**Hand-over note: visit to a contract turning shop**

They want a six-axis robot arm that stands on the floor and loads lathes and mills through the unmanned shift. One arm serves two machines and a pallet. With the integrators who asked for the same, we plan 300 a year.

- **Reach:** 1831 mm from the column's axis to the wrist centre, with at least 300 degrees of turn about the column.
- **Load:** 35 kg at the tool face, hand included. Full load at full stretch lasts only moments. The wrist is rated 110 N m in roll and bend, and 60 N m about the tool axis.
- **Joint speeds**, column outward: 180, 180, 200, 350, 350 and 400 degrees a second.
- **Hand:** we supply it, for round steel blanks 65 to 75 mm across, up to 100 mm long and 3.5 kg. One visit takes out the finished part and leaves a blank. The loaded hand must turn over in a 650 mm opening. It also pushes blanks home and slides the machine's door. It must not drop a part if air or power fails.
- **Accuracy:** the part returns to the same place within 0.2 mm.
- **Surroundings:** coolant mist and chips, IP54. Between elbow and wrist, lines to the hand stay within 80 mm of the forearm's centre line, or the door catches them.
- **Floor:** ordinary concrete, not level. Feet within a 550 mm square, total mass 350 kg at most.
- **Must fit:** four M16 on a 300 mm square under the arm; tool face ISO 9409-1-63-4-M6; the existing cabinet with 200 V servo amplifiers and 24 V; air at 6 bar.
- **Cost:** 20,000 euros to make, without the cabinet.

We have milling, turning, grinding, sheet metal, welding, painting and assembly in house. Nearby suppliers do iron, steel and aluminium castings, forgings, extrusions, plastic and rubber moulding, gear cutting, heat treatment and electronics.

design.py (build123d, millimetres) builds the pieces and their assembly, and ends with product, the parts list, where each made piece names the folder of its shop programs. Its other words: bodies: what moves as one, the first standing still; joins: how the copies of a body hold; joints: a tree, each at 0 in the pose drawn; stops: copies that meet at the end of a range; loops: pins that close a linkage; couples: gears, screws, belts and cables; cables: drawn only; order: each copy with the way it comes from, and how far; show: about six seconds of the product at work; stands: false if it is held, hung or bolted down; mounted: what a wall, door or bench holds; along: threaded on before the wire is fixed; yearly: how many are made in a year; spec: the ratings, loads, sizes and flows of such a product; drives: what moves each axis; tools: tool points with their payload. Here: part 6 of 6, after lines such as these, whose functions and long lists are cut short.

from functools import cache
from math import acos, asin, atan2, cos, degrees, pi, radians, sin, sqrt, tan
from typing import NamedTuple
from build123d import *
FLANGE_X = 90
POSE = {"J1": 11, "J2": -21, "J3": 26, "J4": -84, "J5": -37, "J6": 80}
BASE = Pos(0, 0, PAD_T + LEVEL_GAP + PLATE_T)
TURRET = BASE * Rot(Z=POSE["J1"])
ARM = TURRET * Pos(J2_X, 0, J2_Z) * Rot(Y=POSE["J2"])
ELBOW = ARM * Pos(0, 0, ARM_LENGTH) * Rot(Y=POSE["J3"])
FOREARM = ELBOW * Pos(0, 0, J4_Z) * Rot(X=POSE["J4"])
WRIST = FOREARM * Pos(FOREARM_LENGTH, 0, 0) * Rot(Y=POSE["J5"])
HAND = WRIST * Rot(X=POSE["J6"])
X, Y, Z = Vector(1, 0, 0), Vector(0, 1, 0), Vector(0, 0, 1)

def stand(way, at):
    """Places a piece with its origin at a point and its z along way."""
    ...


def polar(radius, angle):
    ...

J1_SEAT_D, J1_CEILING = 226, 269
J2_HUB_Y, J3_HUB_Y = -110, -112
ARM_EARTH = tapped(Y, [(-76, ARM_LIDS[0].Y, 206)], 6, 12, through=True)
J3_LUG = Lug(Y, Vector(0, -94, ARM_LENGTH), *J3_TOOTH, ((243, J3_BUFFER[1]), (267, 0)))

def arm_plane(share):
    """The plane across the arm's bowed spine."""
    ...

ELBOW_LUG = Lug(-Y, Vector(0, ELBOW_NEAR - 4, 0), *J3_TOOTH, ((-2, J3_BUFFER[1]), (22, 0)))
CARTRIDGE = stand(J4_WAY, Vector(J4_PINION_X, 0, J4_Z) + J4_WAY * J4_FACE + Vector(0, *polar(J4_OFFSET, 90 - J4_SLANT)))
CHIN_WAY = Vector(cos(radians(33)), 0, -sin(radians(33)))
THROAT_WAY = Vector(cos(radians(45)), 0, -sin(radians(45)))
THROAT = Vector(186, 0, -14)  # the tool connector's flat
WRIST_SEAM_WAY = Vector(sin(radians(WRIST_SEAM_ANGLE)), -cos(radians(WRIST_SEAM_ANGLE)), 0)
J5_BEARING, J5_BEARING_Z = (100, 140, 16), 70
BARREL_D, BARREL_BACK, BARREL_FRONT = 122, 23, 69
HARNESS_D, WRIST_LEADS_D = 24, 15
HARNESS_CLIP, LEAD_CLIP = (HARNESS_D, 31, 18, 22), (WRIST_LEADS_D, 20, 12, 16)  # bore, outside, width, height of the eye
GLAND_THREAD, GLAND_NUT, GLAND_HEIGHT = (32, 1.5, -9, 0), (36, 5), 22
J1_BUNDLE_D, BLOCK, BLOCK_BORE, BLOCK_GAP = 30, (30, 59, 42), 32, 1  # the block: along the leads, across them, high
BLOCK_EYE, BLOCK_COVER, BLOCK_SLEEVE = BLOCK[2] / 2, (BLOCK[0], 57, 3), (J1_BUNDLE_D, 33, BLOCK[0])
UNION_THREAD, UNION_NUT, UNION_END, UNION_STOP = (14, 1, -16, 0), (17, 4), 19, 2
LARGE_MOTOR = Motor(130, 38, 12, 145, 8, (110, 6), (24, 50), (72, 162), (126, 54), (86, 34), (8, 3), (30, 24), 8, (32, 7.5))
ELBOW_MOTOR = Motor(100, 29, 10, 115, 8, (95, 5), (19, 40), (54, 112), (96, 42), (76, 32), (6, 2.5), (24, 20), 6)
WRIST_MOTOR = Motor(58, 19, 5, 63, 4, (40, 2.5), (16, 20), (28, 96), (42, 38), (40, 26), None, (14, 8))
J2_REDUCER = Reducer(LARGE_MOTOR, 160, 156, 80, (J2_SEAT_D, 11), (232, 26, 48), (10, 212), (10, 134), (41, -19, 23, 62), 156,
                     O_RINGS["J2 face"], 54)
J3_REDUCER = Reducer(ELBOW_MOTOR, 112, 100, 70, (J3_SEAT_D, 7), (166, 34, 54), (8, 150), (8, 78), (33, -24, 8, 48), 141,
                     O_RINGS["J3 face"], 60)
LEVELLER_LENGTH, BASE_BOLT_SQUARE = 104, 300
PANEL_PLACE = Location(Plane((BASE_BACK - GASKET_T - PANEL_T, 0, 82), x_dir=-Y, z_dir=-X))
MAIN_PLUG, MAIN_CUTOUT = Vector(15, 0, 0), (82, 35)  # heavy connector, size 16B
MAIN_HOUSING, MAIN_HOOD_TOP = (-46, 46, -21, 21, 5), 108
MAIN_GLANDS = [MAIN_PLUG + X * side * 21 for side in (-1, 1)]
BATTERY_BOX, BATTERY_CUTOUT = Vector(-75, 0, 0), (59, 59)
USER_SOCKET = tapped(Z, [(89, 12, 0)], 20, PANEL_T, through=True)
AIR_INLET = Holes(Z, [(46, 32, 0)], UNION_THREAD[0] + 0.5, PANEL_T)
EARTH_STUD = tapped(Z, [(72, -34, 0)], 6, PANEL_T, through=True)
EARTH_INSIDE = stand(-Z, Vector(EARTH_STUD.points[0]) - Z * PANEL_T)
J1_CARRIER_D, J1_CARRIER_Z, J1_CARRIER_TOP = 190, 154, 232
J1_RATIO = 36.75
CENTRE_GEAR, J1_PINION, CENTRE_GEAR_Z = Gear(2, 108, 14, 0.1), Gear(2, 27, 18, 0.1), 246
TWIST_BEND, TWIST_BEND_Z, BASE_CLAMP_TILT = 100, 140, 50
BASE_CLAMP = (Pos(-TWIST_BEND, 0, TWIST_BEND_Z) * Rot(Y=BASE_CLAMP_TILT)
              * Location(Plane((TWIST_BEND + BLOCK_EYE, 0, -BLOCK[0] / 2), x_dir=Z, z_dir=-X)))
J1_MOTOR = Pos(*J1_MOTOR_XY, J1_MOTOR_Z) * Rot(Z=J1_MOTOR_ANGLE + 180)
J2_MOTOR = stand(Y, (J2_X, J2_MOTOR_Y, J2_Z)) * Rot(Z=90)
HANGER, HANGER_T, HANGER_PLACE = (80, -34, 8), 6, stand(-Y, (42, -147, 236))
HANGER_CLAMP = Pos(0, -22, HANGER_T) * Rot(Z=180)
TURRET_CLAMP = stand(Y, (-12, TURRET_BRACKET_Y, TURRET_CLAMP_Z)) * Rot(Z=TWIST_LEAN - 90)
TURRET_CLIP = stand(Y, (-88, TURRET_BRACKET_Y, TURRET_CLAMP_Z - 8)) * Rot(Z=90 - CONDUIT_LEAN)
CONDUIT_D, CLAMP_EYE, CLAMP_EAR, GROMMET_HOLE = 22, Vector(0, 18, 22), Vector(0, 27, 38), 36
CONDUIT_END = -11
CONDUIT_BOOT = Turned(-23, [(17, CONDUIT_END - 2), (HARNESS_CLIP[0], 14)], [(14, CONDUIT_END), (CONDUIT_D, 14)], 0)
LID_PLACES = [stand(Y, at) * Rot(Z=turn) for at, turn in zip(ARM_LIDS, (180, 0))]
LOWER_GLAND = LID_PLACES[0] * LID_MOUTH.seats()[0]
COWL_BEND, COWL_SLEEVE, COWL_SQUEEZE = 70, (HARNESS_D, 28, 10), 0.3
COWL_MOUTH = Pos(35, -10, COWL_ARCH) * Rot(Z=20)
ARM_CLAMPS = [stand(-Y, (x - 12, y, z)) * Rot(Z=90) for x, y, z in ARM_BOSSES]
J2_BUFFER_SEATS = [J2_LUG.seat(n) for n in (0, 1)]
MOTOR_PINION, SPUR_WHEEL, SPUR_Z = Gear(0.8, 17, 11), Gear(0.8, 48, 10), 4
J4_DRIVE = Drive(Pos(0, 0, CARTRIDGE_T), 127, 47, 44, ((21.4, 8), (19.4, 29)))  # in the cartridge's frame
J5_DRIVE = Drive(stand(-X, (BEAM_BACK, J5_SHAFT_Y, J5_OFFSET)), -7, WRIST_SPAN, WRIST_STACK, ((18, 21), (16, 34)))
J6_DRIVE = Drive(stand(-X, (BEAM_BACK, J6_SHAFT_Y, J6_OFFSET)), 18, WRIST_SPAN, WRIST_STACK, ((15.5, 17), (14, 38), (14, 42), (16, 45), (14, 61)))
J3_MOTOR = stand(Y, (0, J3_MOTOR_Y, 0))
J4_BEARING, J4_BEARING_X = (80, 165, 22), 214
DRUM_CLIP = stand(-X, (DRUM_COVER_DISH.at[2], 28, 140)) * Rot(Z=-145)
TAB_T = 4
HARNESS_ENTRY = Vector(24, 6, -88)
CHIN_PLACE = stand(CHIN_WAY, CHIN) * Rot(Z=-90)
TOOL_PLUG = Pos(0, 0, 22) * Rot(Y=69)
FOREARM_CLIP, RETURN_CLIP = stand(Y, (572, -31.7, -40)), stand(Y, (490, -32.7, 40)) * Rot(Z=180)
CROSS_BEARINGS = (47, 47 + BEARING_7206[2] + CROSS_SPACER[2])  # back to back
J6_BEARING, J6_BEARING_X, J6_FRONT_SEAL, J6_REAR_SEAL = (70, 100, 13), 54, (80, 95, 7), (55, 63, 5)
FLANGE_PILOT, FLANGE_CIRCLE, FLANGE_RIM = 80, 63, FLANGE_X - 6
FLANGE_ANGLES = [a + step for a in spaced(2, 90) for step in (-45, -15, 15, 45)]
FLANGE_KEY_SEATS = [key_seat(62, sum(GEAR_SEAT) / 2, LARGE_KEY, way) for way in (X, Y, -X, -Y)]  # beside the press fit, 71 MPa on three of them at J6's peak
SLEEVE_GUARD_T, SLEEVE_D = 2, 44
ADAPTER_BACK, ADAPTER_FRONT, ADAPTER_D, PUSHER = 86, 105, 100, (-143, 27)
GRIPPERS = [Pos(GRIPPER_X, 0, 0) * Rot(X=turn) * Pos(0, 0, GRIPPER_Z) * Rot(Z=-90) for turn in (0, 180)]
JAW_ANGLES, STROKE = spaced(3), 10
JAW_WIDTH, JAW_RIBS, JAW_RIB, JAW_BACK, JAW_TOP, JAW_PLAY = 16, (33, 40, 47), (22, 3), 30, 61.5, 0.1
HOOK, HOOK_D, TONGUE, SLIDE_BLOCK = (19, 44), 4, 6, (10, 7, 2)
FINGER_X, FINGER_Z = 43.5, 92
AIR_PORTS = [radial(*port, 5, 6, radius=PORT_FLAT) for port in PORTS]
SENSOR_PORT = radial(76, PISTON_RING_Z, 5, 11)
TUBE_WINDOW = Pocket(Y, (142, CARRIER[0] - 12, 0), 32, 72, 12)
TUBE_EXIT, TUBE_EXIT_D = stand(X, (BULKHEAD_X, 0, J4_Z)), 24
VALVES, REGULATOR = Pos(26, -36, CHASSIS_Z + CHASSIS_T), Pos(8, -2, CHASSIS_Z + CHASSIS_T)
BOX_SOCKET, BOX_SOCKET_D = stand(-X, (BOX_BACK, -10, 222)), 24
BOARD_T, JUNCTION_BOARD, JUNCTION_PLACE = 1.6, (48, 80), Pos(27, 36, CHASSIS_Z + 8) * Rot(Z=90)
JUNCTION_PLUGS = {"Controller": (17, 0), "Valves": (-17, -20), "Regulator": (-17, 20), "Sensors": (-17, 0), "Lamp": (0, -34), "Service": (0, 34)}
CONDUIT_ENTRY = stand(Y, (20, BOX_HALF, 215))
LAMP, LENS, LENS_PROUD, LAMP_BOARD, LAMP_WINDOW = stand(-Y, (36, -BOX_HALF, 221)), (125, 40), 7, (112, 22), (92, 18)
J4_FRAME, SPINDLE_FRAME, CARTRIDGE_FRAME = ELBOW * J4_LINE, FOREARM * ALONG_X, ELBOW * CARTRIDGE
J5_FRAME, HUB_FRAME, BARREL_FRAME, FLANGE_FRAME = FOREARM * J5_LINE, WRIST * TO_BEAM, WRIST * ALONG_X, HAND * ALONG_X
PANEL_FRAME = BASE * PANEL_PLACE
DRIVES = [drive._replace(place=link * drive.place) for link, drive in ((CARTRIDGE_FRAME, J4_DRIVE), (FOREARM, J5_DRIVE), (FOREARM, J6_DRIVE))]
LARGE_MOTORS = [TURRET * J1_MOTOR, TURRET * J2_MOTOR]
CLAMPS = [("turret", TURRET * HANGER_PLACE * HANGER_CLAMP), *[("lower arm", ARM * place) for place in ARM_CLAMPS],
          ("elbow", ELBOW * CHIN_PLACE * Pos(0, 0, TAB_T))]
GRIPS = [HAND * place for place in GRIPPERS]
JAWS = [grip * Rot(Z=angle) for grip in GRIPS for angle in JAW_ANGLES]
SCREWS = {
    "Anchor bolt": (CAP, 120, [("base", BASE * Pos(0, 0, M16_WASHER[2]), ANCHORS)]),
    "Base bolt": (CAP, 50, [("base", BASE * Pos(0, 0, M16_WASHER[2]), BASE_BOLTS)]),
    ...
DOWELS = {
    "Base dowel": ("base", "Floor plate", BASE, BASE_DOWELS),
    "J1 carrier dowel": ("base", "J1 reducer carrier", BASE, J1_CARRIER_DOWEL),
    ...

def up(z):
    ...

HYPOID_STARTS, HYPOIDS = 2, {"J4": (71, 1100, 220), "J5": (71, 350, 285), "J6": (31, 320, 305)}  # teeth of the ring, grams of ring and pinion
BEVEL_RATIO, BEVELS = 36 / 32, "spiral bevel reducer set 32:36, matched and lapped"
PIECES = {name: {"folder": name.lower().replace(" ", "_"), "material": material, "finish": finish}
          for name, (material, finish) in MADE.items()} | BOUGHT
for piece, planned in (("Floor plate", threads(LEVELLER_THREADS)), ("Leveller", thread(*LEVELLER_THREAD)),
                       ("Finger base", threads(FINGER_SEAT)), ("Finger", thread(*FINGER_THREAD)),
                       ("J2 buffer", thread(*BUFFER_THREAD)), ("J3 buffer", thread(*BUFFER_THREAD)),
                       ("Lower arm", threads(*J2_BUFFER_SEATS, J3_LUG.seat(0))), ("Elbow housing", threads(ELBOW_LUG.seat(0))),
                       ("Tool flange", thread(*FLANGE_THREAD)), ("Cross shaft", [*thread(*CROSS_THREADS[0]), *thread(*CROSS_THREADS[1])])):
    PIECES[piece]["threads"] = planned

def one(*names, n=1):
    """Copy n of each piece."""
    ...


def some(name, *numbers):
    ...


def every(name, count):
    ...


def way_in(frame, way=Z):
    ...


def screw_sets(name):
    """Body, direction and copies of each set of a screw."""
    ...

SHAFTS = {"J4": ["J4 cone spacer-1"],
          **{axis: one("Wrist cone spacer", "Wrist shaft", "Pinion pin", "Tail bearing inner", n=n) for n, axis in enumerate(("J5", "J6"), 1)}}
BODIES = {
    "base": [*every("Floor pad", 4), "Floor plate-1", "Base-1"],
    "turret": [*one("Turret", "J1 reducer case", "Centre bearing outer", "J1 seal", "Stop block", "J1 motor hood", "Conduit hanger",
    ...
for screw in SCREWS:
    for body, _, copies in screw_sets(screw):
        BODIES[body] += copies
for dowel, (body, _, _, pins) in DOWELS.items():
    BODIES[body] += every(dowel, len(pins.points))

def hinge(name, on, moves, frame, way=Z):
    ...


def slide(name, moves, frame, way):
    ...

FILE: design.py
JOINTS = [
    hinge("J1", "base", "turret", TURRET * up(195)),
    hinge("J2", "turret", "lower arm", ARM * Pos(0, J2_HUB_Y, 0), Y),
    hinge("J3", "lower arm", "elbow", ELBOW * Pos(0, -93, 0), Y),
    hinge("J4", "elbow", "forearm", SPINDLE_FRAME * up(J4_BEARING_X + J4_BEARING[2] / 2)),
    hinge("J5", "forearm", "wrist", WRIST * Pos(0, -J5_BEARING_Z - J5_BEARING[2] / 2, 0), Y),
    hinge("J6", "wrist", "hand", FLANGE_FRAME * up(J6_BEARING_X + J6_BEARING[2] / 2)),
    hinge("centre gear", "turret", "centre gear", TURRET * up(J1_CEILING + 5)),
    hinge("J1 rotor", "turret", "J1 rotor", LARGE_MOTORS[0]),
    hinge("J2 rotor", "turret", "J2 rotor", LARGE_MOTORS[1]),
    hinge("J3 rotor", "elbow", "J3 rotor", ELBOW * J3_MOTOR),
    *[hinge(f"{axis} {part}", link, f"{axis} {part}", frame) for axis, link, drive in zip(SHAFTS, ("elbow", "forearm", "forearm"), DRIVES)
      for part, frame in (("rotor", drive.rotor()), ("pinion", drive.shaft()))],
    hinge("cross shaft", "wrist", "cross shaft", HUB_FRAME * up(CROSS_BEARINGS[1])),
    *[slide(f"gripper {n}", f"piston {n}", grip * up(12), Z) for n, grip in enumerate(GRIPS, 1)],
    *[slide(f"jaw {n}", f"jaw {n}", jaw * Pos(FINGER_X, 0, JAW_RIBS[1]), X) for n, jaw in enumerate(JAWS, 1)],
]


def couple(follows, drive, ratio, between, unit=False):
    return {"follows": follows, "drive": drive, "ratio": ratio, "between": between} | ({"unit": True} if unit else {})


COUPLES = [
    couple("centre gear", "J1", J1_RATIO, one("J1 input sleeve", "J1 reducer carrier"), unit=True),
    couple("J1 rotor", "centre gear", -CENTRE_GEAR.teeth / J1_PINION.teeth, one("J1 pinion", "Centre gear")),
    couple("J2 rotor", "J2", -J2_REDUCER.ratio, one("J2 input gear", "J2 reducer case"), unit=True),
    couple("J3 rotor", "J3", J3_REDUCER.ratio, one("J3 input gear", "J3 reducer case"), unit=True),
    couple("cross shaft", "J6", -BEVEL_RATIO, one("Cross bevel gear", "Flange bevel gear"), unit=True),
    *[couple(f"{axis} pinion", drive, HYPOIDS[axis][0] / HYPOID_STARTS, one(f"{axis} hypoid pinion", f"{axis} hypoid ring"), unit=True)
      for axis, drive in zip(SHAFTS, ("J4", "J5", "cross shaft"))],
    *[couple(f"{axis} rotor", f"{axis} pinion", -SPUR_WHEEL.teeth / MOTOR_PINION.teeth, one("Wrist rotor", "Spur wheel", n=n))
      for n, axis in enumerate(SHAFTS, 1)],
]

PRESSED = [
    one("J1 seal", "Turret"), one("Centre bearing inner", "Centre gear"), one("Arm plug", "Lower arm"),
    one("Harness bush", "Elbow housing"), one("Wear sleeve", "Wrist housing"), one("Tube bush", "Cable tube"),
    one("J4 front seal", "Elbow housing"), one("J4 rear seal", "Drum cover"), one("Guide tube", "Spindle"), one("J5 seal", "J5 clamp ring"),
    one("J6 front seal", "J6 clamp ring"), one("J6 rear seal", "Wrist housing"), one("J6 bearing inner", "Tool flange"),
    one("Flange bevel gear", "Tool flange"), one("Recess ring", "Tool flange"),
    *[[copy, "J4 cartridge-1"] for copy in every("Dowel", 2)],
    *[[copy, "Wrist beam-1"] for copy in every("Beam dowel", 2)],
    *[[copy, f"{piece}-1"] for name, (_, piece, _, pins) in DOWELS.items() for copy in every(name, len(pins.points))],
    ["Cross bearing inner-1", "Cross bevel gear-1"], ["Cross bearing inner-2", "J6 hypoid ring-1"], one("Spur wheel", "J4 hypoid pinion"),
    *[[copy, f"{axis} hypoid pinion-1"] for n, axis in enumerate(SHAFTS, 1) for copy in some("Pinion bearing inner", 2 * n - 1, 2 * n)],
    *[[copy, f"Wrist shaft-{n}"] for n, axis in enumerate(("J5", "J6"), 1)
      for copy in (f"{axis} hypoid pinion-1", f"Spur wheel-{n + 1}", *one("Pinion pin", "Tail bearing inner", n=n))],
    *[one("Rod seal", "Gripper body", n=n) for n in (1, 2)],
    *[[f"Wedge pin-{n}", copy] for n in range(1, 7) for copy in (f"Wedge-{(n + 2) // 3}", f"Slide block-{n}")],
    *[[copy, "Box chassis-1"] for copy in every("Clinch nut", 4) + every("Small clinch nut", 8) + every("Standoff", 4)],
    *[[copy, "Red cover-1"] for copy in every("Lamp nut", 2)],
]
SNAPPED = [one("Grommet", "Red cover"), one("Bulkhead grommet", "Bulkhead")]
CLAMPED = [one("Cowl sleeve", "Harness cowl"), one("Conduit boot", "Harness clip"),
           *[[f"Harness sleeve-{n}", half] for n in (1, 2) for half in some("Harness clamp", 2 * n - 1, 2 * n)]]

GLUED = [one("Piston magnet", "Piston"), one("Piston magnet", "Piston", n=2), one("Vent filter", "Box chassis"),
         one("Rear foam strip", "Box chassis"), one("Front foam strip", "Bulkhead")]


# ---------------------------------------------------------------- order of assembly
def put(copies, frame=None, way=Z, travel=60):
    step = {"put": [copies] if isinstance(copies, str) else copies}
    return step | ({"from": way_in(frame, way), "travel": travel} if frame is not None else {})


def group(name, *steps):
    return {"group": name, "steps": list(steps)}


def fasten(name, *sets):
    """A step for each set of a screw, or for the sets numbered."""
    return [{"put": copies, "from": way, "travel": SCREWS[name][1] + 2}
            for n, (_, way, copies) in enumerate(screw_sets(name), 1) if n in sets or not sets]


def pin(name):
    *_, frame, pins = DOWELS[name]
    return put(every(name, len(pins.points)), frame, pins.way, pins.length + 40)


def races(prefix, n=1):
    return one(f"{prefix} bearing outer", f"{prefix} bearing inner", n=n)


def motor(prefix, n=1):
    return one(*[f"{prefix} {part}" for part in ("stator", "rotor", "brake", "encoder")], n=n)


def wrist_shaft(axis, n):
    """A pinion is preloaded on the bench, and goes into the beam and comes out again with its shaft, sleeve and wheel on it."""
    frame = DRIVES[n].shaft()
    stack = [f"Mesh shim-{n + 1}", races("Pinion", 2 * n + 1), one("Wrist cone spacer", "Cup spacer", n=n), races("Pinion", 2 * n + 2),
             f"Pinion nut-{n + 1}", f"Wrist shaft-{n}", races("Tail", n)]
    return [group(f"{axis} shaft", put(f"{axis} hypoid pinion-1"), *[put(copies, frame, travel=110) for copies in stack],
                  put([f"Pinion pin-{n}", f"Wheel key-{n + 1}"], frame, X), put(f"Clamp sleeve-{n}", frame, travel=110),
                  put(f"Spur wheel-{n + 1}", frame)),
            put(f"@{axis} shaft", frame, travel=230), put(f"Cup shim-{n}", frame)]


def wrist_motor(n):
    return [put(motor("Wrist", n), DRIVES[n - 1].place, travel=200), *fasten("Wrist motor screw", n)]


def arm_reducer(axis):
    return [group(f"{axis} reducer", put(one(f"{axis} reducer case", f"{axis} reducer carrier")), put(f"{axis} case O ring-1", ARM, -Y),
                  pin(f"{axis} carrier dowel"), pin(f"{axis} case dowel")),
            put(f"@{axis} reducer", ARM, Y, 100), *fasten(f"{axis} case bolt"), put(f"{axis} face O ring-1", ARM, Y)]


def axis_motor(axis, parts, o_ring, frame):
    return [group(f"{axis} motor", put(parts), put([o_ring, f"{axis} input gear-1"], frame, -Z), *fasten(f"{axis} input gear bolt")),
            put(f"@{axis} motor", frame, travel=360), *fasten(f"{axis} motor screw")]


def harness_clamp(n, *path):
    stack = [f"Harness clamp-{2 * n - 1}", f"Harness sleeve-{n}", f"Harness clamp-{2 * n}", f"Harness clamp plate-{n}"]
    return [*[put(copy) | {"path": path} for copy in stack], *fasten("Harness clamp screw", n)]


def gripper(n):
    grip, jaws = GRIPS[n - 1], range(3 * n - 2, 3 * n + 1)
    return [
        group(f"piston {n}", put(f"Piston-{n}"), put(f"Piston magnet-{n}", grip), put(f"Piston O ring-{n}", grip)),
        group(f"gripper {n}", put(f"Gripper body-{n}"), put(f"Rod seal-{n}", grip, -Z), put(f"Wedge-{n}", grip), put(f"@piston {n}", grip, -Z),
              put(f"Piston washer-{n}", grip, -Z), *fasten("Piston screw", n),
              *[step for k in jaws for step in (group(f"jaw {k}", put(f"Jaw-{k}"), put(f"Slide block-{k}", JAWS[k - 1], Y)),
                                                put(f"@jaw {k}", JAWS[k - 1], X), put(f"Wedge pin-{k}", JAWS[k - 1], Y, 70),
                                                *fasten("Gripper grease plug", 2 * k - 1, 2 * k))],
              put(f"Gripper cap-{n}", grip), *fasten("Gripper cap screw", n), put(f"Piston sensor-{n}", grip, SENSOR_PORT.way),
              *[put(f"Air fitting-{2 * n - 1 + k}", grip, port.way) for k, port in enumerate(AIR_PORTS)]),
        put(f"Gripper lid-{n}", grip), *fasten("Gripper lid screw", n), put(f"Lid O ring-{n}", grip), put(f"@gripper {n}", grip),
        *fasten("Gripper screw", n),
        put(some("Finger base", *jaws), grip), *fasten("Finger screw", *jaws), put(some("Finger", *jaws), grip),
    ]


# The flat joints of the gear cases, the wrist motors, the wrist cover and both clamp rings are closed with flange sealant
ORDER = [
    put(every("Floor pad", 4)),
    group("floor plate", put("Floor plate-1"), put(every("Leveller", 4), BASE), put(every("Leveller nut", 4), BASE, travel=90)),
    put("@floor plate", BASE), put(every("Base washer", 4), BASE), *fasten("Anchor bolt"),
    group("connector plate", put("Connector plate-1"), put("Air inlet-1", PANEL_FRAME),
          put(["Main connector-1", *every("Connector gland", 2), *every("Connector latch", 2)], PANEL_FRAME),
          put("Battery box-1", PANEL_FRAME, travel=180), *fasten("Connector screw"),
          put(one("User connector", "Earth lug"), PANEL_FRAME, travel=160), *fasten("Earth screw"),
          put("Earth lug-2", PANEL_FRAME, -Z), put(one("Earth nut", "Air inlet nut"), PANEL_FRAME, -Z)),
    pin("Base dowel"), put("Base-1", BASE, travel=120), put(some("Base washer", 5, 6, 7, 8), BASE, travel=150), *fasten("Base bolt"),
    put("Grease nipple-1", BASE, -Y),
    group("J1 reducer", put([*one("J1 reducer carrier", "J1 reducer case", "J1 input sleeve"), *races("J1 input")]),
          put(one("Tube O ring", "J1 port O ring"), BASE, -Z), put("Cable tube-1", BASE, -Z, 160), put("Base bracket-1", BASE, -Z),
          *fasten("Cable tube screw"), put("Tube bush-1", BASE), pin("J1 carrier dowel")),
    put("@J1 reducer", BASE, travel=120), *fasten("J1 carrier bolt"), put("J1 case O ring-1", BASE), pin("J1 case dowel"),
    put("Centre gear-1", BASE), *fasten("Centre gear screw"), put(races("Centre"), BASE),
    group("stop block", put("Stop block-1"), pin("Stop block dowel")),
    group("turret", put("Turret-1"), put("J1 seal-1", BASE, -Z, 80), put("@stop block", BASE, -Z), *fasten("Stop block screw"),
          put(every("Eyebolt", 2), BASE)),
    put("@turret", BASE, travel=160), *fasten("J1 case bolt"), *fasten("J1 grease plug"),
    put("Stop plate-1", BASE, X, 90), *fasten("Stop plate screw"), *fasten("Outlet plug", 1),
    group("arm lid", put("Arm lid-1"), put("Harness gland-1", ARM, Y), put("Gland nut-1", ARM, -Y)),
    group("lower arm", put("Lower arm-1"), put("Arm plug-1", ARM, -Y, 90), *arm_reducer("J2"), *arm_reducer("J3"),
          put("@arm lid", ARM, Y, 100), put("Cowl sleeve-1", ARM, Y, 100), put("Harness cowl-1", ARM, Y, 100), *fasten("Arm lid screw"),
          put("Earth lug-3", ARM, Y, 100), *fasten("Arm earth screw"), *fasten("Arm grease plug"),
          *[put(f"J2 buffer-{n}", ARM, seat.way) for n, seat in enumerate(J2_BUFFER_SEATS, 1)], put("J3 buffer-1", ARM, J3_LUG.seat(0).way)),
    put("@lower arm", ARM, -Y, 220), *fasten("J2 carrier bolt"), *axis_motor("J2", motor("Large", 2), "Large motor O ring-2", LARGE_MOTORS[1]),
    group("J1 motor", put(motor("Large")), put(one("Large motor O ring", "J1 pinion"), BASE, -Z), put("Pinion washer-1", BASE, -Z),
          *fasten("J1 pinion screw")),
    put("@J1 motor", BASE, travel=340), *fasten("J1 motor screw"),
    group("turret bracket", put("Turret bracket-1"), put("Harness clip-1", TURRET, Y), put("Conduit boot-1", TURRET)),
    put("@turret bracket") | {"path": [way_in(TURRET, Y * 8), Z * 100]}, *fasten("Turret bracket screw"),
    *harness_clamp(1, way_in(BASE_CLAMP, Z * 30), X * -200), *harness_clamp(2, way_in(TURRET, Y * 20), Z * 80),
    put("J1 motor hood-1", BASE, travel=160), *fasten("Hood screw"),
    put("Connector gasket-1", PANEL_FRAME), put("@connector plate", PANEL_FRAME, travel=90), *fasten("Connector plate screw"),
    group("elbow", put("Elbow housing-1"), put("J4 front seal-1", ELBOW, X), put(races("J4"), ELBOW, -X, 340),
          *fasten("J4 bearing screw"), put("J3 buffer-2", ELBOW, ELBOW_LUG.seat(0).way), *fasten("Outlet plug", 2),
          put("Tool connector-1", ELBOW, THROAT_WAY), put("Harness bush-1", ELBOW, -Z)),
    put("@elbow", ELBOW, Y, 100), put("Pressure ring-1", ELBOW, Y, 180), *fasten("J3 carrier bolt"),
    *axis_motor("J3", motor("J3"), "J3 motor O ring-1", ELBOW * J3_MOTOR),
    group("spindle", put("Spindle-1"), pin("Spindle dowel"), put("Guide tube-1", FOREARM, -X)),
    group("forearm", put("Forearm-1"), put(some("Lead clip", 2, 3)) | {"path": [way_in(FOREARM, Y * 16), way_in(FOREARM, X * 140)]},
          put("@spindle", FOREARM, -X), *fasten("Spindle screw"), *fasten("Forearm plug")),
    put("@forearm", FOREARM, X, 200), put("J4 ring shim-1", FOREARM, -X, 320), put("J4 hypoid ring-1", FOREARM, -X, 320), *fasten("J4 ring screw"),
    group("J4 pinion", put("J4 hypoid pinion-1"), put("Mesh shim-1", CARTRIDGE_FRAME, travel=80), put(races("Pinion"), CARTRIDGE_FRAME, travel=80),
          put("J4 cone spacer-1", CARTRIDGE_FRAME), put("Wheel key-1", DRIVES[0].shaft(), X)),
    group("J4 cartridge", put("J4 cartridge-1"), put(every("Dowel", 2), CARTRIDGE_FRAME), put("@J4 pinion", CARTRIDGE_FRAME, -Z, 80),
          put(races("Pinion", 2), CARTRIDGE_FRAME), put("Pinion nut-1", CARTRIDGE_FRAME), put("Cartridge O ring-1", CARTRIDGE_FRAME, -Z, 80),
          put("Spur wheel-1", CARTRIDGE_FRAME), put("J4 gear case-1", CARTRIDGE_FRAME), *wrist_motor(1)),
    put("@J4 cartridge", CARTRIDGE_FRAME, travel=280), *fasten("Cartridge screw"),
    put("J4 motor cover-1", CARTRIDGE_FRAME, travel=220), *fasten("J4 cover screw"), put("J3 motor cover-1", ELBOW, Y, 240),
    *fasten("J3 cover screw"),
    group("drum cover", put("Drum cover-1"), put(one("J4 rear seal", "Drum O ring"), ELBOW, X), *fasten("J4 grease plug"),
          put("Lead clip-1", ELBOW, -X), put("Cable guard-1", ELBOW, -X), *fasten("Cable guard screw")),
    put("@drum cover", ELBOW, -X, 240), *fasten("Drum cover screw"),
    group("cross shaft", put("Cross bevel gear-1"), put("Gear shim-1", HUB_FRAME), put(races("Cross"), HUB_FRAME), put("Cross shaft-1", HUB_FRAME),
          put("Cross shaft nut-1", HUB_FRAME, -Z), put("Cross spacer-1", HUB_FRAME)),
    group("J6 ring", put("J6 hypoid ring-1"), put("Gear shim-2", HUB_FRAME, -Z), put(races("Cross", 2), HUB_FRAME, -Z)),
    group("J5 hub", put("J5 hub-1"), put("@cross shaft", HUB_FRAME, -Z), put("@J6 ring", HUB_FRAME), put("Cross shaft nut-2", HUB_FRAME),
          put("J5 hub shim-1", HUB_FRAME), put("J5 hypoid ring-1", HUB_FRAME), pin("J5 dowel")),
    group("J5 clamp ring", put("J5 clamp ring-1"), put("J5 seal-1", J5_FRAME, -Z)),
    group("wrist unit", put("Wrist beam-1"), put(races("J5"), J5_FRAME, -Z, 80), put("@J5 clamp ring", J5_FRAME, -Z), *fasten("J5 clamp screw"),
          put("J5 ring shim-1", HUB_FRAME), put("@J5 hub", HUB_FRAME, travel=110),
          *wrist_shaft("J5", 1), *wrist_shaft("J6", 2), put(every("Beam dowel", 2), FOREARM, -X),
          put("Wrist gear case-1", FOREARM, -X), *fasten("Gear case screw"), *wrist_motor(2), *wrist_motor(3)),
    put("@wrist unit", FOREARM, X, 200), *fasten("Beam bolt"), *fasten("Bridge screw"), put("Forearm cover-1", FOREARM, -Y, 90),
    *fasten("Forearm cover screw"),
    group("wrist housing", put("Wrist housing-1"), put("Wear sleeve-1", HUB_FRAME), put("J6 rear seal-1", WRIST, X),
          put("Sleeve guard-1", WRIST, -X, 100), *fasten("Sleeve guard screw")),
    put("@wrist housing", J5_FRAME, -Z, 80), *fasten("J5 ring screw"),
    put("Wrist cover-1", FOREARM, WRIST_SEAM_WAY), *fasten("Wrist cover screw"), *fasten("Wrist grease plug"),
    group("J6 clamp ring", put("J6 clamp ring-1"), put("J6 front seal-1", WRIST, X)),
    group("flange", put("Tool flange-1"), put("Recess ring-1", WRIST, X), put("@J6 clamp ring", WRIST, -X, 70), put(races("J6"), WRIST, -X),
          *[put(f"Gear key-{n}", FLANGE_FRAME, seat.way) for n, seat in enumerate(FLANGE_KEY_SEATS, 1)],
          put("Flange bevel gear-1", WRIST, -X), put("Flange nut-1", WRIST, -X), pin("Tool dowel")),
    put("@flange", WRIST, X, 90), *fasten("J6 clamp screw"),
    group("adapter", put("Gripper adapter-1"), put("Gripper carrier-1", HAND, X), *fasten("Carrier screw")),
    put("@adapter", HAND, X), put(every("Tool washer", len(FLANGE_ANGLES)), HAND, X, 90), *fasten("Tool screw"), *gripper(1), *gripper(2),
    put("Box plate-1", ELBOW, travel=260), *fasten("Box plate screw"), put(every("Pillar", 4), ELBOW, travel=260),
    group("chassis", put("Box chassis-1"), put(some("Clinch nut", 1, 2), ELBOW, Y, 20), put(some("Clinch nut", 3, 4), ELBOW, -Y, 20),
          put(every("Standoff", 4), ELBOW, -Z),
          put(every("Small clinch nut", 4), ELBOW, -Z), put(some("Small clinch nut", 5, 6, 7, 8), ELBOW, X, 170),
          put("Vent filter-1", ELBOW, X, 170), put("Rear foam strip-1") | {"path": [way_in(ELBOW, X * 4), way_in(ELBOW, Z * 180)]},
          put(one("Valve block", "Regulator", "Junction board"), ELBOW, travel=180), *fasten("Valve screw"), *fasten("Board screw"),
          put("Service socket-1", ELBOW, -X), *fasten("Socket screw")),
    group("bulkhead", put("Bulkhead-1"), put(one("Bulkhead grommet", "Front foam strip"), ELBOW, X)),
    put("@chassis", ELBOW, travel=240), put("@bulkhead", ELBOW, travel=240), *fasten("Chassis screw"),
    group("red cover", put("Red cover-1"), put(every("Lamp nut", 2), ELBOW, Y, 20), put("Lamp board-1", ELBOW, -Y), put("Lens-1", ELBOW, -Y),
          *fasten("Lens screw"), put("Grommet-1", ELBOW, Y)),
    put("@red cover", ELBOW, travel=240), *fasten("Red cover screw"),
    put("Conduit hanger-1", TURRET, -Y), *fasten("Hanger screw"), put("Cable tab-1", ELBOW, CHIN_WAY),
    *[put(f"Conduit clamp-{n}", place) for n, (_, place) in enumerate(CLAMPS[:3], 1)], put("Conduit clamp-4", ELBOW, -Y, 120),
    *fasten("Hanger clamp screw"), *fasten("Clamp screw"), *fasten("Chin clamp screw"),
    put(every("Backup cell", 4), PANEL_FRAME, travel=180), put("Battery lid-1", PANEL_FRAME, travel=180), *fasten("Battery lid screw"),
]


# ---------------------------------------------------------------- cables
EARTH = "#b4c428 plastic"
LINKS = {"base": BASE, "turret": TURRET, "lower arm": ARM, "elbow": ELBOW, "forearm": FOREARM, "wrist": WRIST, "hand": HAND}


def via(link, *points, frame=Location()):
    """Stations of a cable on one link. A point (x, y, z, way) is passed in that direction."""
    place = LINKS[link] * frame
    return [(link, (place * Pos(x, y, z)).position, way_in(place, Vector(*way)).normalized() if way else None) for x, y, z, *way in points]


def in_arm(*points):
    """Stations on the lower arm: the share of its length, the distance ahead of its spine, y, and perhaps a direction."""
    return [station for share, u, y, *way in points for station in via("lower arm", (u, y, 0, *way), frame=Location(arm_plane(share)))]


def clipped(link, place, clip):
    *_, width, height = clip
    return via(link, *[(side * (width / 2 + 1), 0, height, X) for side in (-1, 1)], frame=place)


def in_cowl(angle):
    """A station on the bend under the cowl, so many degrees before its mouth."""
    return via("lower arm", (0, 0, COWL_BEND, X), frame=LID_PLACES[1] * COWL_MOUTH * up(-COWL_BEND) * Rot(Y=-angle))


def clamped(link, place):
    return via(link, *[(side * BLOCK[0] / 2, 0, BLOCK_EYE, X) for side in (-1, 1)], frame=place)


def in_base(angle):
    """A station on the bend under the base's clamp, so many degrees before it."""
    return via("base", (0, 0, -BASE_BEND, X), frame=BASE_CLAMP * Pos(-BLOCK[0] / 2, 0, BLOCK_EYE + BASE_BEND) * Rot(Y=angle))


def in_mouth(side, *angles):
    """Stations on the turn beyond the forearm's clip, which dips under the sleeve: the side, and the degrees from the passage's line."""
    x, y, z = FOREARM_CLIP.position + (LEAD_CLIP[2] / 2 + 1, LEAD_CLIP[3], 0)
    centre = Pos(x, y, side * abs(z)) * Rot(X=-side * MOUTH_DIP) * up(-side * MOUTH_BEND)
    return [station for angle in angles for station in via("forearm", (0, 0, side * MOUTH_BEND, -side * X), frame=centre * Rot(Y=side * angle))]


def headed(stations):
    """Gives each station that has no direction the mean of those to its neighbours."""
    legs = [(b[1] - a[1]).normalized() for a, b in zip(stations, stations[1:])]
    return [(link, at, way or (before + after).normalized()) for (link, at, way), before, after in zip(stations, legs[:1] + legs, legs + legs[-1:])]


def strand(stations, radius, angle, side=Y + Z):
    """One lead of a bundle, laid beside its middle line without twist."""
    laid = []
    for link, at, way in headed(stations):
        side = (side - way * side.dot(way)).normalized()
        laid.append((link, Plane(at, side, way).from_local_coords(polar(radius, angle)), way))
    return laid


def cable(d, *runs, finish="black rubber"):
    return {"d": d, "finish": finish, "through": [list(station) for station in headed(sum(runs, []))]}


# All sixteen leads cross J1 as one bundle in a greased, braided sleeve, with 490 between the base's clamp and the turret's, and part only
# above that. They are clamped with J1 at zero, and the bend in the base is their slack. Each is a PUR robot lead rated for torsion of
# 360 degrees a metre each way, and the air tube is of soft PU. For each lead: its diameter, and its radius and angle in the bundle
SIGNAL_LEAD_D, AIR_TUBE_D, BASE_BEND = 6, 8, 42
J1_LAY = {"J1 motor": (9, 10, 78), "J1 encoder": (5, 12, 42), "J2 motor": (9, 10, 7), "J2 encoder": (5, 12, 332),
          "J3 motor": (8, 4.5, 243), "J3 encoder": (5, 10.5, 274), "J4 motor": (6, 10, 305), "J4 encoder": (5, 5, 328),
          "J5 motor": (6, 3, 50), "J5 encoder": (5, 4, 147), "J6 motor": (6, 10.5, 192), "J6 encoder": (5, 12, 219),
          "tool": (6, 11.5, 246), "earth": (3, 13, 290), "signal": (SIGNAL_LEAD_D, 11.5, 117), "air": (AIR_TUBE_D, 10.5, 154)}
J1_TWIST = clamped("base", BASE_CLAMP) + via("base", (0, 0, TWIST_BEND_Z, Z)) + via("turret", (-7, -2, 300)) + clamped("turret", TURRET_CLAMP)
THROUGH_J1 = via("base", (*(MAIN_PLUG - Z * 14), -Z), frame=PANEL_PLACE) + in_base(96) + in_base(64) + in_base(32) + J1_TWIST
# The harness crosses J2 and J3 in free loops of about 750 and 720, in a spiral sleeve. Each is clamped at both ends, so nothing slides or is
# paid out. Over the whole travel neither bends tighter than about R70, nine diameters of the thickest lead. In the arm its leads lie still,
# without the sleeve, in bends of five diameters and more.
J2_LOOP = (via("turret", (BLOCK[0] / 2 + 25, 0, BLOCK_EYE, X), frame=TURRET_CLAMP) + via("turret", (1, 18, 660), (6, 66, 714))
           + via("lower arm", (42, 130, 336), (-8, 174, 366), (-76, 164, 366), (-118, 106, 340), (-102, -40, 276))
           + via("lower arm", (0, 0, GLAND_HEIGHT, -Z), (0, 0, GLAND_THREAD[2], -Z), frame=LOWER_GLAND))
J3_LOOP = (via("lower arm", (0, 0, 0, X), (COWL_SLEEVE[2], 0, 0, X), frame=LID_PLACES[1] * COWL_MOUTH)
           + via("lower arm", (18, -100, 580, Y / 5 - Z), (8, -58, 480), (-52, 2, 446), (-104, 38, 482)) + via("elbow", (18, 40, -304), (16, 20, -190))
           + via("elbow", (*(HARNESS_ENTRY - Z * 12), Z), (*(HARNESS_ENTRY + Z * 14), Z)))
IN_ARM = J2_LOOP + in_arm((0.42, 0, -236, Z)) + via("lower arm", (-130, -198, 620, Z + Y / 5)) + in_cowl(30) + J3_LOOP
TO_J4 = (via("elbow", (38, 7, -46), (78, 1, -17), (135, 4, 16), (160, 44, 34, Y))
         + via("elbow", (-29, 64, 62), (-37, 50, 92), (-40, 45, 118), frame=CARTRIDGE))
# The four leads of J5 and J6 cross J4 in a braided sleeve, with 563 between the clamp on the drum cover and that at the forearm's mouth.
# They are clamped with J4 at zero, and wind round the grippers' tubes. Beyond the twist they turn back and lie still; a third clip holds the sleeve's end.
MOUTH_BEND, MOUTH_DIP = 25, 12
J4_TWIST = (clipped("elbow", DRUM_CLIP, LEAD_CLIP) + via("elbow", (105, -8, 174), (116, -17, 207), (144, -12, 231))
            + via("forearm", (206, -18, 2), (310, -3, 23), (403, -16, -17), (471, -10, -46)) + clipped("forearm", FOREARM_CLIP, LEAD_CLIP))
J4_RETURN = in_mouth(-1, 30, 60, 90) + in_mouth(1, 90, 60, 30, 0) + clipped("forearm", RETURN_CLIP, LEAD_CLIP)
TO_WRIST = (via("elbow", (34, 9, -46), (65, 30, -10), (47, 50, 60), (83, 54, 86, X + Z / 10), (107, 48, 112, Z - Y / 4)) + J4_TWIST + J4_RETURN
            + via("forearm", (443, -15, 32), (414, -26, 12), (401, -62, -3, -Y), (414, -88, 0, X - Y), (427, -97, -1)))
TO_HAND = via("elbow", (0, 0, -12, Z), (0, 0, 26, Z), frame=TUBE_EXIT) + via("forearm", (320, 6, 0, X))
SLEEVE = via("forearm", (420, 6, 0, X), (610, 10, 0), (730, 14, 0), (810, 10, -12)) + via("hand", (BARREL_BACK, 0, 0, X))
# The conduit begins on the turret's bracket, so J1 doesn't twist it. Signal lead and air tube each run through it in one length
CONDUIT = (via("turret", *[(x, 0, HARNESS_CLIP[3], X) for x in (CONDUIT_END, CONDUIT_BOOT.outside[-1][1])], frame=TURRET_CLIP)
           + via("turret", (-76, -16, 444), (-116, -54, 392, -3 * X - 2.5 * Y - 2 * Z), (-158, -116, 316), (-126, -156, 234))
           + via("turret", (*CLAMP_EYE, -X), frame=HANGER_PLACE * HANGER_CLAMP) + via("turret", (140, -244, 222))
           + via("lower arm", (-24, -316, -108)) + via("lower arm", (*CLAMP_EYE, X), frame=ARM_CLAMPS[0]) + via("lower arm", (-140, -288, 390))
           + via("lower arm", (*CLAMP_EYE, X), frame=ARM_CLAMPS[1]) + via("lower arm", (-82, -256, 806))
           + via("elbow", (40, -232, 0), (150, -186, 26), (250, -100, 58)) + via("elbow", (*CLAMP_EYE, X), frame=CHIN_PLACE * up(TAB_T))
           + via("elbow", (274, 96, 120), (212, 168, 200), (108, 170, 215)) + via("elbow", (0, 0, 4, -Z), (0, 0, -12, -Z), frame=CONDUIT_ENTRY))
IN_BOOT = via("turret", (CONDUIT_BOOT.start, 0, HARNESS_CLIP[3], X), frame=TURRET_CLIP) + CONDUIT[:1]
IN_UNION = via("base", *[(0, 0, -z, -Z) for z in (UNION_STOP, UNION_END)], frame=PANEL_PLACE * AIR_INLET.seats()[0])


def j1_lead(name, *runs, start=None, **look):
    """A lead from the main connector, or from a start of its own, through both of J1's clamps and on."""
    d, radius, angle = J1_LAY[name]
    laid = strand(THROUGH_J1, radius, angle, Y)
    return cable(d, start or laid[:1], laid[1:], *runs, **look)


def turret_lead(name, *runs, start=None):
    """A lead that stays on the turret. Above the upper clamp it turns down in a half circle."""
    top, down = strand(THROUGH_J1, *J1_LAY[name][1:], Y)[-1][1], runs[0][0][1]
    half = (down - top) / 2
    arch = [("turret", down - half * (1 + x) + Z * (half.length * z + 10), (half.normalized() * z + Z * x).normalized())
            for x, z in (polar(1, 60), polar(1, 120))]
    return j1_lead(name, arch, *runs, start=start)


def in_harness(angle, radius=8, stations=IN_ARM):
    """A lead of the arm's harness, which lies round that of the J3 motor."""
    return strand(stations, radius, angle, 2 * X + Y)


def plug_in(link, motor, place, encoder, way):
    """The end of a lead, in the side of the motor's angled plug."""
    plug, d = (motor.encoder_plug(), 0.7 * motor.socket[0]) if encoder else (motor.power_plug(), motor.socket[0])
    return via(link, (*(plug - X * motor.socket[1] * 0.4 - way.normalized() * d / 2), way), frame=place)


def gripper_lead(d, start, angle, n, port, length):
    """A tube or sensor lead from the valve box through forearm, wrist and carrier to a gripper."""
    grip, end = GRIPPERS[n], port.points[0] + port.way * length
    window = Vector(TUBE_WINDOW.at) + Y * TUBE_WINDOW.height + way_in(grip) * 20 + way_in(grip, port.way).X * X * 8
    swing = (port.way + way_in(grip.inverse(), Y)).normalized()
    return cable(d, via("elbow", (*start, Z)), strand(TO_HAND + SLEEVE + via("hand", (ADAPTER_FRONT, 0, 0, X)), 6, angle), via("hand", (*window, Y)),
                 via("hand", swing * 76 - Z * 40, (*(end + port.way * 14 - Z * 14), Z), (*end, -port.way), frame=grip))


def on_board(x, y):
    """The foot of a plug on the junction board."""
    return (JUNCTION_PLACE * Pos(x, y, BOARD_T)).position


# Rails, all from the controller's cabinet and fused there; its stop button opens the 200 V contactor and drops the brakes:
#   200 V three-phase, one servo amplifier an axis: 35 A peak for J1 and J2, 20 A for J3, 10 A for J4 to J6; main connector.
#   It has 63 of its 67 contacts in use: J1 and J2 on the six of 40 A; J3 doubled, J4 to J6 and the brakes on 23 of 10 A; 34 signals.
#   Each motor lead has an earth core, which earths the motor and the link that it is bolted to.
#   90 V 2 A for the six brakes, from the brake output, on two cores of each motor lead.
#   5 V 2 A and serial data for the six encoders; the 6 V battery in the base keeps their counts.
#   24 V 3 A with eight inputs and outputs, to the tool connector under the elbow.
#   24 V 1 A and air at 6 bar, from user connector and air inlet through the outer conduit to the valve box. There the junction
#   board fuses the rail for regulator, piston sensors and service socket, and hands three outputs on to the valves and the lamp.
#   A valve without current shuts its gripper, and the manifold's check valve keeps the grip if the air fails.
CABLES = [
    # Motor with brake, then encoder, for J1 to J6.
    turret_lead("J1 motor", via("turret", (-98, 18, 568, -Z)), plug_in("turret", LARGE_MOTOR, J1_MOTOR, False, Y - Z / 3)),
    turret_lead("J1 encoder", via("turret", (-116, 28, 572, -Z), (-114, 17, 510), (-83, 25, 500)),
                plug_in("turret", LARGE_MOTOR, J1_MOTOR, True, Y + Z / 3)),
    turret_lead("J2 motor", via("turret", (2, 82, 572, -Z), (1, 80, 410, -Z), (47, 90, 350)), plug_in("turret", LARGE_MOTOR, J2_MOTOR, False, Z)),
    turret_lead("J2 encoder", via("turret", (8, 104, 572, -Z), (2, 110, 420, -Z), (22, 164, 356)), plug_in("turret", LARGE_MOTOR, J2_MOTOR, True, -Y)),
    j1_lead("J3 motor", IN_ARM, via("elbow", (37, 12, -43), (64, 46, -12)), plug_in("elbow", ELBOW_MOTOR, J3_MOTOR, False, Z)),
    j1_lead("J3 encoder", in_harness(0), via("elbow", (38, 20, -52), (58, 66, -22), (55, 122, -20)),
            plug_in("elbow", ELBOW_MOTOR, J3_MOTOR, True, Z - Y)),
    j1_lead("J4 motor", in_harness(45), strand(TO_J4, 3, 0), plug_in("elbow", WRIST_MOTOR, CARTRIDGE * J4_DRIVE.motor(), False, Y + Z)),
    j1_lead("J4 encoder", in_harness(90), strand(TO_J4, 3, 180), plug_in("elbow", WRIST_MOTOR, CARTRIDGE * J4_DRIVE.motor(), True, Y + Z)),
    *[j1_lead(f"{axis} {'encoder' if encoder else 'motor'}", in_harness(135 + 45 * k), strand(TO_WRIST, 4.3, 90 * k),
              via("forearm", (490 - 28 * encoder, -102, side * (9 + 8 * encoder))),
              plug_in("forearm", WRIST_MOTOR, drive.motor(), encoder, Y * side - Z))
      for k, (axis, drive, side, encoder) in enumerate((*wrist, encoder) for wrist in (("J5", J5_DRIVE, 1), ("J6", J6_DRIVE, -1))
                                                       for encoder in (False, True))],
    # Tool connector, its tied-back lead, and the encoders' battery.
    j1_lead("tool", in_harness(315), via("elbow", (40, -2, -50), (80, -8, -10), (140, -6, 12), (*(THROAT - THROAT_WAY * 10), THROAT_WAY))),
    cable(8, via("elbow", (0, 0, 70, Z), frame=stand(THROAT_WAY, THROAT) * TOOL_PLUG), via("elbow", (0, 10, 69, Y + Z / 2), frame=CHIN_PLACE)),
    cable(3, via("base", (*(BATTERY_BOX - Z * 28), -Z), (-32, -10, -50), (*(MAIN_PLUG + (-10, -20, -14)), Z), frame=PANEL_PLACE)),
    # Earth, from the stud to the main connector and the base, and from the main connector along the harness to the lower arm.
    cable(4, via("base", (0, -7, 1, -Y + Z), frame=PANEL_PLACE * EARTH_INSIDE),
          via("base", (40, -22, -40), (*(MAIN_PLUG + (10, -20, -14)), Z), frame=PANEL_PLACE), finish=EARTH),
    cable(4, via("base", (-5, -5, 1, Z - X - Y), frame=PANEL_PLACE * EARTH_INSIDE),
          via("base", (-110, -52, 62), (-43, -30, 100), (-43, 0, J1_CARRIER_Z - 10, Z)), finish=EARTH),
    j1_lead("earth", in_harness(22, 9, J2_LOOP[:-2]), via("lower arm", (0, -7, 1, Y - Z), frame=ARM_EARTH.seats()[0]), finish=EARTH),
    # The sleeves of the harness's two loops, and of its twists through J1 and J4.
    cable(J1_BUNDLE_D, J1_TWIST),
    cable(HARNESS_D, J2_LOOP),
    cable(HARNESS_D, J3_LOOP),
    cable(WRIST_LEADS_D, J4_TWIST, J4_RETURN),
    # The outer conduit, with its signal lead and air tube at both ends. Its corrugation is left smooth
    cable(CONDUIT_D, CONDUIT),
    turret_lead("signal", strand(IN_BOOT, 4, 0, Y), start=via("base", (*(Vector(USER_SOCKET.points[0]) - Z * 8), -Z), frame=PANEL_PLACE)),
    turret_lead("air", strand(IN_BOOT, 3, 180, Y), start=IN_UNION + via("base", (-140, -42, 106))),
    cable(SIGNAL_LEAD_D, CONDUIT[-1:], via("elbow", (24, 42, 192), (*on_board(*JUNCTION_PLUGS["Controller"]), -Z))),
    cable(AIR_TUBE_D, CONDUIT[-1:], via("elbow", (0, 0, 52, -Z), frame=REGULATOR)),
    # Inside the valve box.
    cable(4, via("elbow", (-25, 0, 30, -X), frame=REGULATOR), via("elbow", (-34, -19, 141)), via("elbow", (-26, 0, 14, X), frame=VALVES)),
    cable(3, via("elbow", (*on_board(*JUNCTION_PLUGS["Valves"]), Z), (70, -24, 154)), via("elbow", (26, -10, 32, -X), frame=VALVES)),
    cable(3, via("elbow", (*on_board(*JUNCTION_PLUGS["Regulator"]), Z), (26, 20, 154), (50, 10, 159, -Y)), via("elbow", (25, 0, 40, -X), frame=REGULATOR)),
    cable(3, via("elbow", (*on_board(*JUNCTION_PLUGS["Lamp"]), Z), (56, -8, 186)), via("elbow", (0, 0, 0, Z), frame=LAMP)),
    cable(3, via("elbow", (*on_board(*JUNCTION_PLUGS["Service"]), Z), (-8, 14, 196)), via("elbow", (0, 0, -10, Z), frame=BOX_SOCKET)),
    # Through the hollow wrist to the grippers, in a sleeve where the forearm is open.
    cable(SLEEVE_D, SLEEVE),
    *[gripper_lead(4, (VALVES * Pos(20 * k - 10, 20 * n - 10, 40)).position, 180 * n + 60 * k, n, port, 12) for n in (0, 1)
      for k, port in enumerate(AIR_PORTS)],
    *[gripper_lead(3, on_board(*JUNCTION_PLUGS["Sensors"]), 180 * n + 120, n, SENSOR_PORT, 10) for n in (0, 1)],
    # Toward the cabinet: the robot's power and signal cables, the user cable and the earth lead.
    *[cable(17, via("base", (*(at + Z * (MAIN_HOOD_TOP + 24)), Z), frame=PANEL_PLACE),
            via("base", (-400, 36 - at.X, 92), (-474 - at.X, 200, -38))) for at in MAIN_GLANDS],

    cable(8, via("base", (*(Vector(USER_SOCKET.points[0]) + Z * 50), Z), frame=PANEL_PLACE), via("base", (-276, -68, 50), (-290, 10, -42, Y))),
    cable(6, via("base", (*(Vector(EARTH_STUD.points[0]) + (0, -7, 3.5)), Z / 3 - Y), frame=PANEL_PLACE),
          via("base", (-232, -80, -6), (-368, -112, -43, -X)), finish=EARTH),
]


# ---------------------------------------------------------------- at work
def move(seconds, *angles):
    return {"move": {axis: angle - POSE[axis] for axis, angle in zip(POSE, angles)}, "seconds": seconds}


def jaws(n, shut):
    return {"move": {f"gripper {n}": -STROKE / 2 if shut else STROKE / 2}, "seconds": 0.3}


# The robot takes a blank from the pallet, swings to the chuck, takes the finished part with the
# other gripper, turns the hand over, leaves the blank in the chuck and draws back.
ABOVE_PALLET, ON_PALLET, AT_CHUCK = (-45, 20, 28, 0, -48, 0), (-45, 32, 28, 0, -60, 0), (70, 22, -12, 0, -10)
SHOW = [
    jaws(2, False) | {"light": True}, move(1.3, *ABOVE_PALLET), move(0.4, *ON_PALLET), jaws(2, True), move(0.4, *ABOVE_PALLET), jaws(1, False),
    move(1.4, *AT_CHUCK, -90), jaws(1, True), move(0.8, *AT_CHUCK, 90), jaws(2, False), move(1.2, *POSE.values()),
]

product = {
    "name": "Six-axis machine tending robot, 35 kg, 1831 mm, with double three-jaw gripper",
    "yearly": 300,
    "pieces": PIECES,
    "bodies": BODIES,
    "joins": [[*pair, kind] for kind, pairs in (("press", PRESSED), ("snap", SNAPPED), ("clamp", CLAMPED), ("glue", GLUED)) for pair in pairs],
    "joints": JOINTS,
    "couples": COUPLES,
    "loops": [{"type": "slot", "between": [f"jaw {n}", f"piston {(n + 2) // 3}"], "at": (jaw * Pos(HOOK[0], 0, HOOK[1])).position,
               "axis": way_in(jaw, Y), "along": way_in(jaw, (Z - X).normalized())} for n, jaw in enumerate(JAWS, 1)],
    "stops": [{"joint": f"gripper {n}", "at": at, "between": one("Piston", piece, n=n)} for n in (1, 2)
              for at, piece in ((-STROKE / 2, "Gripper lid"), (STROKE / 2, "Gripper body"))],
    # Motor torque, ratio and efficiency give at least the rated torque: J1 12 x 147 x 0.8, J2 12 x 156 x 0.85, J3 5 x 141 x 0.85,
    # J4 and J5 1.8 x 100.2 x 0.68, J6 1.8 x 49.2 x 0.7. A piston shuts with 1800 N, which gives 270 N at each finger.
    "drives": [
        {"joint": "J1", "by": one("Large stator", "Large rotor"), "rated": 980, "peak": 2450, "speed": 180, "brake": True},
        {"joint": "J2", "by": one("Large stator", "Large rotor", n=2), "rated": 1590, "peak": 4000, "speed": 180, "brake": True},
        {"joint": "J3", "by": one("J3 stator", "J3 rotor"), "rated": 599, "peak": 1500, "speed": 200, "brake": True},
        {"joint": "J4", "by": one("Wrist stator", "Wrist rotor"), "rated": 110, "peak": 300, "speed": 350, "brake": True},
        {"joint": "J5", "by": one("Wrist stator", "Wrist rotor", n=2), "rated": 110, "peak": 300, "speed": 350, "brake": True},
        {"joint": "J6", "by": one("Wrist stator", "Wrist rotor", n=3), "rated": 60, "peak": 150, "speed": 400, "brake": True, "with": "J5"},
        *[{"joint": f"gripper {n}", "by": one("Gripper body", "Piston", n=n), "rated": 1800, "peak": 1900, "speed": 50} for n in (1, 2)],
    ],
    "tools": [{"on": "Tool flange-1", "at": (HAND * Pos(FLANGE_X, 0, 0)).position, "payload_kg": 35}],
    "cables": CABLES,
    "order": ORDER,
    "show": SHOW,
    "stands": False,
    "mounted": every("Floor pad", 4),
    # Here gear rooms, motors, plugs and valve box are sealed, and the covers only shield
    "spec": {"grams": 312000, "volts": 200, "watts": 1000, "ip": 54,
             "mates": [["Tool flange-1", f"PCD {FLANGE_CIRCLE}"], ["Base-1", f"holes {BASE_BOLT_SQUARE}"]],
             "flows": [{"of": "air", "bar": 6, "bore": 1.5, "in": (grip * port.seats(2)[0]).position, "out": (grip * port.seats(-18.8)[0]).position,
                        "open": {f"gripper {n}": end}} for n, grip in enumerate(GRIPS, 1)
                       for port, end in zip(AIR_PORTS, (STROKE / 2, -STROKE / 2))]},
}
